**60 mm tissue culture dish with lid**

**Who needs it and why**
- Cell biology laboratories grow attached cells in a shallow layer of medium, view them often and discard the dish after one use.
- Gloved hands take dishes from stacks, open them, pipette from above and restack them.

**Use targets**
- At least 18 cm² of flat, clear growth surface, with water contact angle below 75°.
- 7 mL working fill, with at least 7 mm of wall above the liquid.
- Cells no more than 2.5 mm above the stage of an inverted microscope, and lit from above through the closed dish.
- Gas exchange with the lid turned any way; no straight path for falling dust.
- The lid lifts one-handed without raising an empty dish, and a light nudge does not knock it off.
- Filled dishes stack 15 high under a 250 mm shelf without sliding off. A wet dish must not stick to the one below.

**Fits**
- Holders and racks for 60 mm dishes: base 54 to 65 mm outside and 13 to 20 mm high.
- Lids of this class: 6 to 10.5 mm high, 1 to 3 mm wider inside than the base.

**Environment and safety**
- 4 to 40 °C, humid incubators, culture medium inside, 70% ethanol wipes outside.
- Harmless to cells; sterile when the pack is opened.

**Business**
- 20 million a year. A cheap product: material and cycle time matter greatly.
- At most 9 g with lid.

**Maker**
- A laboratory disposables firm with thermoforming, die cutting, blow moulding, injection moulding, printing, welding and assembly. Suppliers offer tooling, machining, glass, rubber, coatings, surface treatment, clean packing and sterilising.

The designer's answer:

**What the liquid, the shelf and the hand ask for**

A filled dish weighs about 8 g + 7 g = 15 g, or 0.15 N. In a stack of 15 the lowest lid carries 14 × 0.15 = 2.1 N. I design for 3 N, the weight of 20 filled dishes, to leave something for careless setting down.

The lid has a stricter limit. The base will weigh a little over 4 g, so a lid that grips it with more than about 0.04 N picks up an empty dish. That rules out a snap bead or a friction fit. The lid must simply lie there, held by its weight, and its shape must keep it in place.

**Choosing a dish within the 60 mm class**

The class allows a base of 54 to 65 mm. Scaled to 65 mm at the same wall thicknesses, the pair would weigh about 10.4 g, over the 9 g limit. I stay near the small end, at 54.8 mm across the rim. The flat floor is then 51.2 mm across inside its corner round: π × 25.6² = 20.6 cm².

The shelf settles the height. Each tier adds the base height plus 1.2 mm for the vent gap and lid panel. A 20 mm base would make 15 × 21.2 = 318 mm. A 13.3 mm base gives 15 × 14.5 mm plus the top lip, or 218 mm. Inside it is 11.3 mm deep. Seven millilitres stand about 3.3 mm deep and leave 8.0 mm of wall.

**A lid that breathes whichever way it is turned**

A flat lid resting all round the rim would close the gas path, and condensate would seal it. I hang three lugs, 0.4 mm high, under the lid panel at 120°. They land on a continuous rim, so the lid's angle does not matter, and three points cannot rock. A fourth would touch only if lid and rim were both perfectly flat.

Gas passes up between skirt and wall, over the rim through the 0.4 mm gap, and in. Dust would have to climb the 8.0 mm by which the skirt overlaps the wall.

The lugs run from 25.0 mm radius into the skirt, so they still cover the rim when the lid sits fully to one side.

**Easy to drop on, hard to knock off**

The skirt has two jobs that want different bores. At its mouth it is 56.8 mm inside, 2.0 mm wider than the rim, so it goes on without careful aim. Higher up, past a small sloped step, it narrows to 56.0 mm and leaves 0.6 mm a side round the rim.

The lid is 10 mm high. At the 6 mm end of the class the overlap would fall from 8 mm to 4 mm, and the same play would let the lid tilt about twice as far. I estimate under 6° of tilt for the deep skirt when a nudge presses it against the rim, still to be tested. The price is that only 5.3 mm of the base shows below it.

**Stacking without touching the window**

A flat floor standing on a flat lid would slide, and would scratch exactly where the microscope looks. The base therefore gets a foot ring 1.0 mm high, flush with its wall, and the lid gets a lip 0.8 mm high that surrounds the foot with 0.3 mm of play a side.

I could put the lip inside the foot instead. With the same play and width it would start at 25.0 mm radius and cross the edge of the flat growth area, which reaches 25.6 mm. Outside the foot it starts at 27.2 mm and stays clear of the view; only the three small lugs reach 0.6 mm over its edge.

Per tier, lid play and foot play add up to 0.9 mm. If all tiers shift the same way, the centre of the upper 14 dishes lies 0.9 × 7.5 = 6.8 mm off the lowest base. The triangle between the lugs reaches 13.5 mm from the centre at its nearest side, so the stack stands. The most loaded lug then takes half of the 3 N. Its flat contact on the rim is about 0.36 × 0.5 mm, so the pressure is 1.5 / 0.18 = 8 MPa, far below the roughly 40 MPa that polystyrene bears.

Three notches, 0.3 mm deep, let air under the foot so that a wet dish can be lifted without suction.

**One clear resin, moulded thin**

Both pieces are medical polystyrene. It is clear, cheap, stiff and stable under gamma radiation. Polypropylene is hazy; polycarbonate costs more and offers nothing this duty needs. Polystyrene does not survive steam or acetone, and the brief asks for neither.

Thermoforming would be quick, but a formed sheet carries each detail through to its other face and thins at the corners. The lid needs lugs below that cross under the lip above, and the base needs an even floor. Injection moulding gives both. With eight cavities for each piece and an assumed 8 s cycle, 20 million pairs take 2.5 million shots, or about 5,600 hours a year.

The floor is 1.0 mm thick, the base wall 0.9 mm and the lid 0.8 mm. From a gate at the edge, melt travels about 65 mm to the far end of either piece, some 70 to 80 times the wall, which polystyrene can fill.

**What the mould asks of the shape**

The base wall has 2° of draft on both faces. The lid's skirt widens towards its mouth, by 1.5° outside. Both pieces part at the round of their widest edge and have no undercut. The bead round the lid's mouth stiffens it and widens the flat edge to about 0.9 mm, where a stripper ring can push.

A gate on the floor would mark the window, and one on the rim would foul the lid. Each piece is gated on a small pad in its foot or lip, sunk in a 0.3 mm notch so that a stub can't lift the dish or rock an upturned lid. The pads sit 0.25 mm off the middle of their rings. Centred, they would bulge into the 0.3 mm stacking play.

**From mould to sealed bag**

1. Mould both pieces and let the gates part as the mould opens.
2. Treat the bases with vacuum plasma. Bare polystyrene repels water, with a contact angle near 93°; the treatment is specified to bring it to 50 to 65°.
3. Stand the base on its foot and lower the lid until its lugs rest on the rim.
4. Stack, seal 20 to a bag, and gamma sterilise.

There are no bought parts. Plasma, bagging and irradiation follow as separate steps.

**Check against the brief**

- Growth surface: met, 20.6 cm² flat. Contact angle: to be tested.
- Fill: met, 8.0 mm of wall above 7 mL.
- Cells above the stage: met, 2.0 mm (foot plus floor).
- Lighting through the lid: met; both pieces are clear.
- Dust: met, with an 8 mm climb at any lid angle. Gas exchange: the 0.4 mm gap also holds at any angle, but the rate, and whether condensate bridges the gap, are to be tested.
- Lid lifts alone: met when dry and lifted level, as nothing then grips the base. A wet rim may cling with more than the 0.043 N that an empty base weighs, and a tilted lid may catch: to be tested. Nudging: to be tested.
- Stack: met, 218 mm for 15, held by the lip. Release when wet: to be tested.
- Class sizes: met. Base 54.8 × 13.3 mm; lid 10 mm high and 1.1 to 2.0 mm wider inside.
- Mass: met, 8 g.
- Temperature and medium: met by the resin, which softens only near 90 °C and is not attacked by water. Repeated ethanol wipes, harmlessness to cells and sterility: to be tested.
- Volume: met if the 8 s cycle holds. Cost: not costed.

Three weak spots remain. The 5.3 mm of free base wall is less than a full finger pad of about 8 mm, and the bead overhangs it by 2.6 mm, so a careless pinch lifts only the lid; the base must be taken with fingertips. Whether gloved hands manage that on a stack, where the lip below leaves only 4.5 mm free, is open and must be tried before release; if they don't, the base must grow taller, for which the shelf leaves about 2 mm a dish, or the skirt shorter. Nothing seals, so medium slowly evaporates. A tipped dish spills.

design.py (build123d, millimetres) builds the pieces and their assembly, and ends with product, the parts list, where each made piece names the folder of its shop programs. Its other words: bodies: what moves as one, the first standing still; joints: a tree, each at 0 in the pose drawn; loose: taken away before the rest moves; stops: copies that meet at the end of a range; order: each copy with the way it comes from, and how far; show: about six seconds of the product at work; carries: the load of its use; yearly: how many are made in a year; spec: the ratings, loads, sizes and flows of such a product; turn: leaves its place by turning.

FILE: design.py
from math import radians, tan

from build123d import *


# Base: dish 60
BASE_D = 54.8
BASE_H = 13.3
BASE_WALL = 0.9
BASE_DRAFT = 2
FLOOR = 1.0  # growth face and window
FLOOR_R = 0.5  # inside corner
FOOT_W = 0.8  # ring, flush with the wall, that keeps the floor off the bench and stands in the lip of the lid below
FOOT_H = 1.0
NOTCHES = 3  # let air under the floor of a stacked dish
NOTCH_R = 6
NOTCH_H = 0.3

# Lid: dish 60 lid, 1.2 wider inside than the rim at the lugs and 2.0 at the mouth
LID_D = 57.5  # at the top
LID_H = 10.0
LID_WALL = 0.8
PANEL = 0.8
SKIRT_DRAFT = 1.5  # close to the base's wall, so that a nudged lid can't tip off the rim
STEP_Z = 5.6  # slope from the collar out to the lower skirt
STEP_H = 0.4
STEP_W = 0.2
STEP_R = 0.5
BEAD_D = 59.4  # stiffens the mouth
BEAD_H = 0.8
LIP_W = 0.8  # stacking lip
LIP_H = 0.8
STACK_PLAY = 0.3  # a side, between the lip and the foot that stands in it
LUGS = 3
LUG_AT = 90  # the first lies at the rear
LUG_FROM = 25.0  # radius of the inner end
LUG_W = 0.8
VENT = 0.4  # height of the lugs, and so the gap over the rim

# Each piece is gated at the front, on a pad that lies sunk in a notch of its foot or lip
GATE_AT = -90
PAD_D = 1.2
PAD_OFF = 0.25  # from the middle of the ring, away from the flank that locates a stack

RIB_DRAFT = 5
EDGE_R = 0.2  # edges, and the roots of lip, bead and lugs
ROOT_R = 0.3  # inside corners at foot and panel
LIFT = 15  # how far a hand raises the lid


def lean(height, draft):
    return height * tan(radians(draft))


RIM_R = BASE_D / 2
SOLE_R = RIM_R - lean(BASE_H, BASE_DRAFT)
FOOT_R = SOLE_R - FOOT_W / 2  # middle of the ring
LIP_R = SOLE_R + STACK_PLAY + LIP_W / 2  # middle of the ring
BASE_GATE_R = FOOT_R - PAD_OFF
LID_GATE_R = LIP_R + PAD_OFF
TOP_Z = LID_H - LIP_H
CEILING = TOP_Z - PANEL
LID_Z = BASE_H + VENT - CEILING  # the lugs rest on the rim


def collar_r(z):
    """Outside of the lid above its step."""
    return LID_D / 2 + lean(TOP_Z - z, SKIRT_DRAFT)


def skirt_r(z):
    """Outside of the lid below its step."""
    return collar_r(z) + STEP_W


def corners(sketch, *points):
    return [sketch.vertices().sort_by_distance((*point, 0))[0] for point in points]


def make_base():
    """Stands on z = 0, open upward."""
    floor_z = FOOT_H + FLOOR
    foot_root = (SOLE_R - FOOT_W, FOOT_H)
    sole = [(SOLE_R - FOOT_W + lean(FOOT_H, RIB_DRAFT), 0), (SOLE_R, 0)]
    rim = [(RIM_R, BASE_H), (RIM_R - BASE_WALL, BASE_H)]
    floor_edge = (RIM_R - BASE_WALL - lean(BASE_H - floor_z, BASE_DRAFT), floor_z)
    with BuildPart() as base:
        with BuildSketch(Plane.XZ) as section:
            Polygon((0, FOOT_H), foot_root, *sole, *rim, floor_edge, (0, floor_z), align=None)
            fillet(corners(section, floor_edge), FLOOR_R)
            fillet(corners(section, foot_root), ROOT_R)
            fillet(corners(section, *sole, *rim), EDGE_R)
        revolve(axis=Axis.Z)
        with BuildSketch(Plane.XY.offset(FOOT_H)):
            with PolarLocations(BASE_GATE_R, 1, GATE_AT):
                Circle(PAD_D / 2)
        extrude(amount=-FOOT_H, taper=RIB_DRAFT)
        with Locations((0, 0, NOTCH_H - NOTCH_R)), PolarLocations(FOOT_R, NOTCHES, GATE_AT):
            Cylinder(NOTCH_R, 3 * FOOT_W, rotation=(0, 90, 0), mode=Mode.SUBTRACT)
    return base.part


def make_lid():
    """The skirt's edge lies on z = 0, open downward."""
    mouth = [(skirt_r(0) - LID_WALL, 0), (BEAD_D / 2, 0)]
    bead = [(BEAD_D / 2 - lean(BEAD_H, RIB_DRAFT), BEAD_H), (skirt_r(BEAD_H), BEAD_H)]
    step = [(skirt_r(STEP_Z), STEP_Z), (collar_r(STEP_Z + STEP_H), STEP_Z + STEP_H)]
    shoulder = (LID_D / 2, TOP_Z)
    lip_roots = [(LIP_R + side * LIP_W / 2, TOP_Z) for side in (-1, 1)]
    lip_crest = [(LIP_R + side * LIP_W / 2, LID_H) for side in (-1, 1)]
    ceiling_edge = (collar_r(CEILING) - LID_WALL, CEILING)
    step_inside = [(r - LID_WALL, z - STEP_H / 2) for r, z in reversed(step)]
    lug_l = LID_D / 2 - LID_WALL / 4 - LUG_FROM  # runs into the collar
    with BuildPart() as lid:
        with BuildSketch(Plane.XZ) as section:
            Polygon(*mouth, *bead, *step, shoulder, (0, TOP_Z), (0, CEILING), ceiling_edge, *step_inside, align=None)
            with Locations((LIP_R, TOP_Z + LIP_H / 2)):
                Trapezoid(LIP_W, LIP_H, 90 - RIB_DRAFT)
            fillet(corners(section, *mouth, *bead, shoulder, *lip_roots, *lip_crest), EDGE_R)
            fillet(corners(section, ceiling_edge), ROOT_R)
            fillet(corners(section, *step, *step_inside), STEP_R)
        revolve(axis=Axis.Z)
        with BuildSketch(Plane.XY.offset(CEILING)):
            with PolarLocations(LUG_FROM + lug_l / 2, LUGS, LUG_AT):
                SlotOverall(lug_l, LUG_W)
        extrude(amount=-VENT, taper=RIB_DRAFT)
        fillet(lid.edges(Select.NEW), EDGE_R)
        with BuildSketch(Plane.XY.offset(TOP_Z)):
            with PolarLocations(LID_GATE_R, 1, GATE_AT):
                Circle(PAD_D / 2)
        extrude(amount=LIP_H, taper=RIB_DRAFT)
        with Locations((0, 0, LID_H - NOTCH_H + NOTCH_R)), PolarLocations(LIP_R, 1, GATE_AT):
            Cylinder(NOTCH_R, 3 * LIP_W, rotation=(0, 90, 0), mode=Mode.SUBTRACT)
    return lid.part


if __name__ == "__main__":
    assembly = Compound(children=[
        Location((0, 0, 0)) * make_base(),  # Base-1
        Location((0, 0, LID_Z)) * make_lid(),  # Lid-1
    ])

LID_N = 0.036  # weight of the lid
DISH_N = 0.08  # weight of the empty pair
TURN_N = 0.014  # at the skirt: the lugs rub on the rim with 0.4 N mm
LID_GRIP = [skirt_r(LID_H / 2), 0, LID_Z + LID_H / 2]
BASE_GRIP = [RIM_R - lean(BASE_H - LID_Z / 2, BASE_DRAFT), 0, LID_Z / 2]

product = {
    "name": "60 mm tissue culture dish with lid",
    "yearly": 20_000_000,
    "pieces": {
        "Base": {"folder": "base", "material": "PS medical", "finish": "clear"},
        "Lid": {"folder": "lid", "material": "PS medical", "finish": "clear"},
    },
    "bodies": {"base": ["Base-1"], "lid": ["Lid-1"]},
    # The lid only rests on the rim: it turns without end, and once clear of the wall it goes any way
    "joints": [{"name": "lid", "type": "turn-slide", "on": "base", "moves": "lid", "at": [0, 0, BASE_H], "axis": [0, 0, 1],
                "range": {"slide": [0, LIFT], "turn": [-180, 180]}, "loose": True}],
    "stops": [{"joint": "lid.slide", "at": 0, "between": ["Lid-1", "Base-1"]}],
    "order": [{"put": ["Base-1"]}, {"put": ["Lid-1"], "from": [0, 0, 1], "travel": LIFT}],
    "show": [{"move": {"lid.slide": LIFT}, "seconds": 1.5}, {"move": {"lid.turn": 360 / LUGS}, "seconds": 1.5},
             {"move": {"lid.slide": 0}, "seconds": 1.5}, {"move": {"lid.turn": 0}, "seconds": 1.5}],
    "carries": [{"on": ["Lid-1"], "newtons": 3}],  # a stack of 20 filled dishes
    "spec": {
        "size": [BEAD_D, BEAD_D, LID_Z + LID_H],
        "grams": 8,
        "mates": [["Base-1", "dish 60"], ["Lid-1", "dish 60 lid"]],
        "wetted": ["Base-1", "Lid-1"],
        # Culture medium inside, and 70% ethanol only as a wipe outside
        "meets": ["water", "ethanol"],
        "range_c": [4, 40],
        # These follow the moulding outside the shop, which has neither step
        "outside_steps": ["Base: vacuum plasma on the growth face, to a water contact angle of 50 to 65 degrees",
                          "Closed dishes: sealed 20 to a bag and gamma sterilised"],
        "flows": [{"of": "air", "bar": 0, "in": [RIM_R + 0.5, 0, LID_Z + 1], "out": [0, 0, BASE_H / 2], "bore": 0.3}],
        # On a stack the mate is the lip on top of a lid of the same make, which has no standard
        "acts": [
            {"act": "lift the dish off the stack", "mate": "dish 60 lid", "from": 0, "to": 3, "grip": "Base-1", "at": BASE_GRIP,
             "by": [], "curve": [[0, DISH_N], [3, DISH_N]], "source": "worked"},
            {"act": "lift the lid", "joint": "lid.slide", "from": 0, "to": LIFT, "grip": "Lid-1", "at": LID_GRIP, "hold": "Base-1",
             "by": [], "curve": [[0, LID_N], [LIFT, LID_N]], "source": "worked"},
            {"act": "put the lid back", "joint": "lid.slide", "from": LIFT, "to": 0, "grip": "Lid-1", "at": LID_GRIP, "hold": "Base-1",
             "by": [], "curve": [[LIFT, -LID_N], [0, -LID_N]], "source": "worked"},
            {"act": "turn the lid on the rim", "joint": "lid.turn", "from": 0, "to": 90, "grip": "Lid-1", "at": LID_GRIP, "hold": "Base-1",
             "by": [["Lid-1", "Base-1"]], "curve": [[0, TURN_N], [90, TURN_N]], "source": "worked"},
            {"act": "set the dish on the stack", "mate": "dish 60 lid", "from": 3, "to": 0, "grip": "Base-1", "at": BASE_GRIP,
             "by": [], "curve": [[3, -DISH_N], [0, -DISH_N]], "source": "worked"},
        ],
    },
}
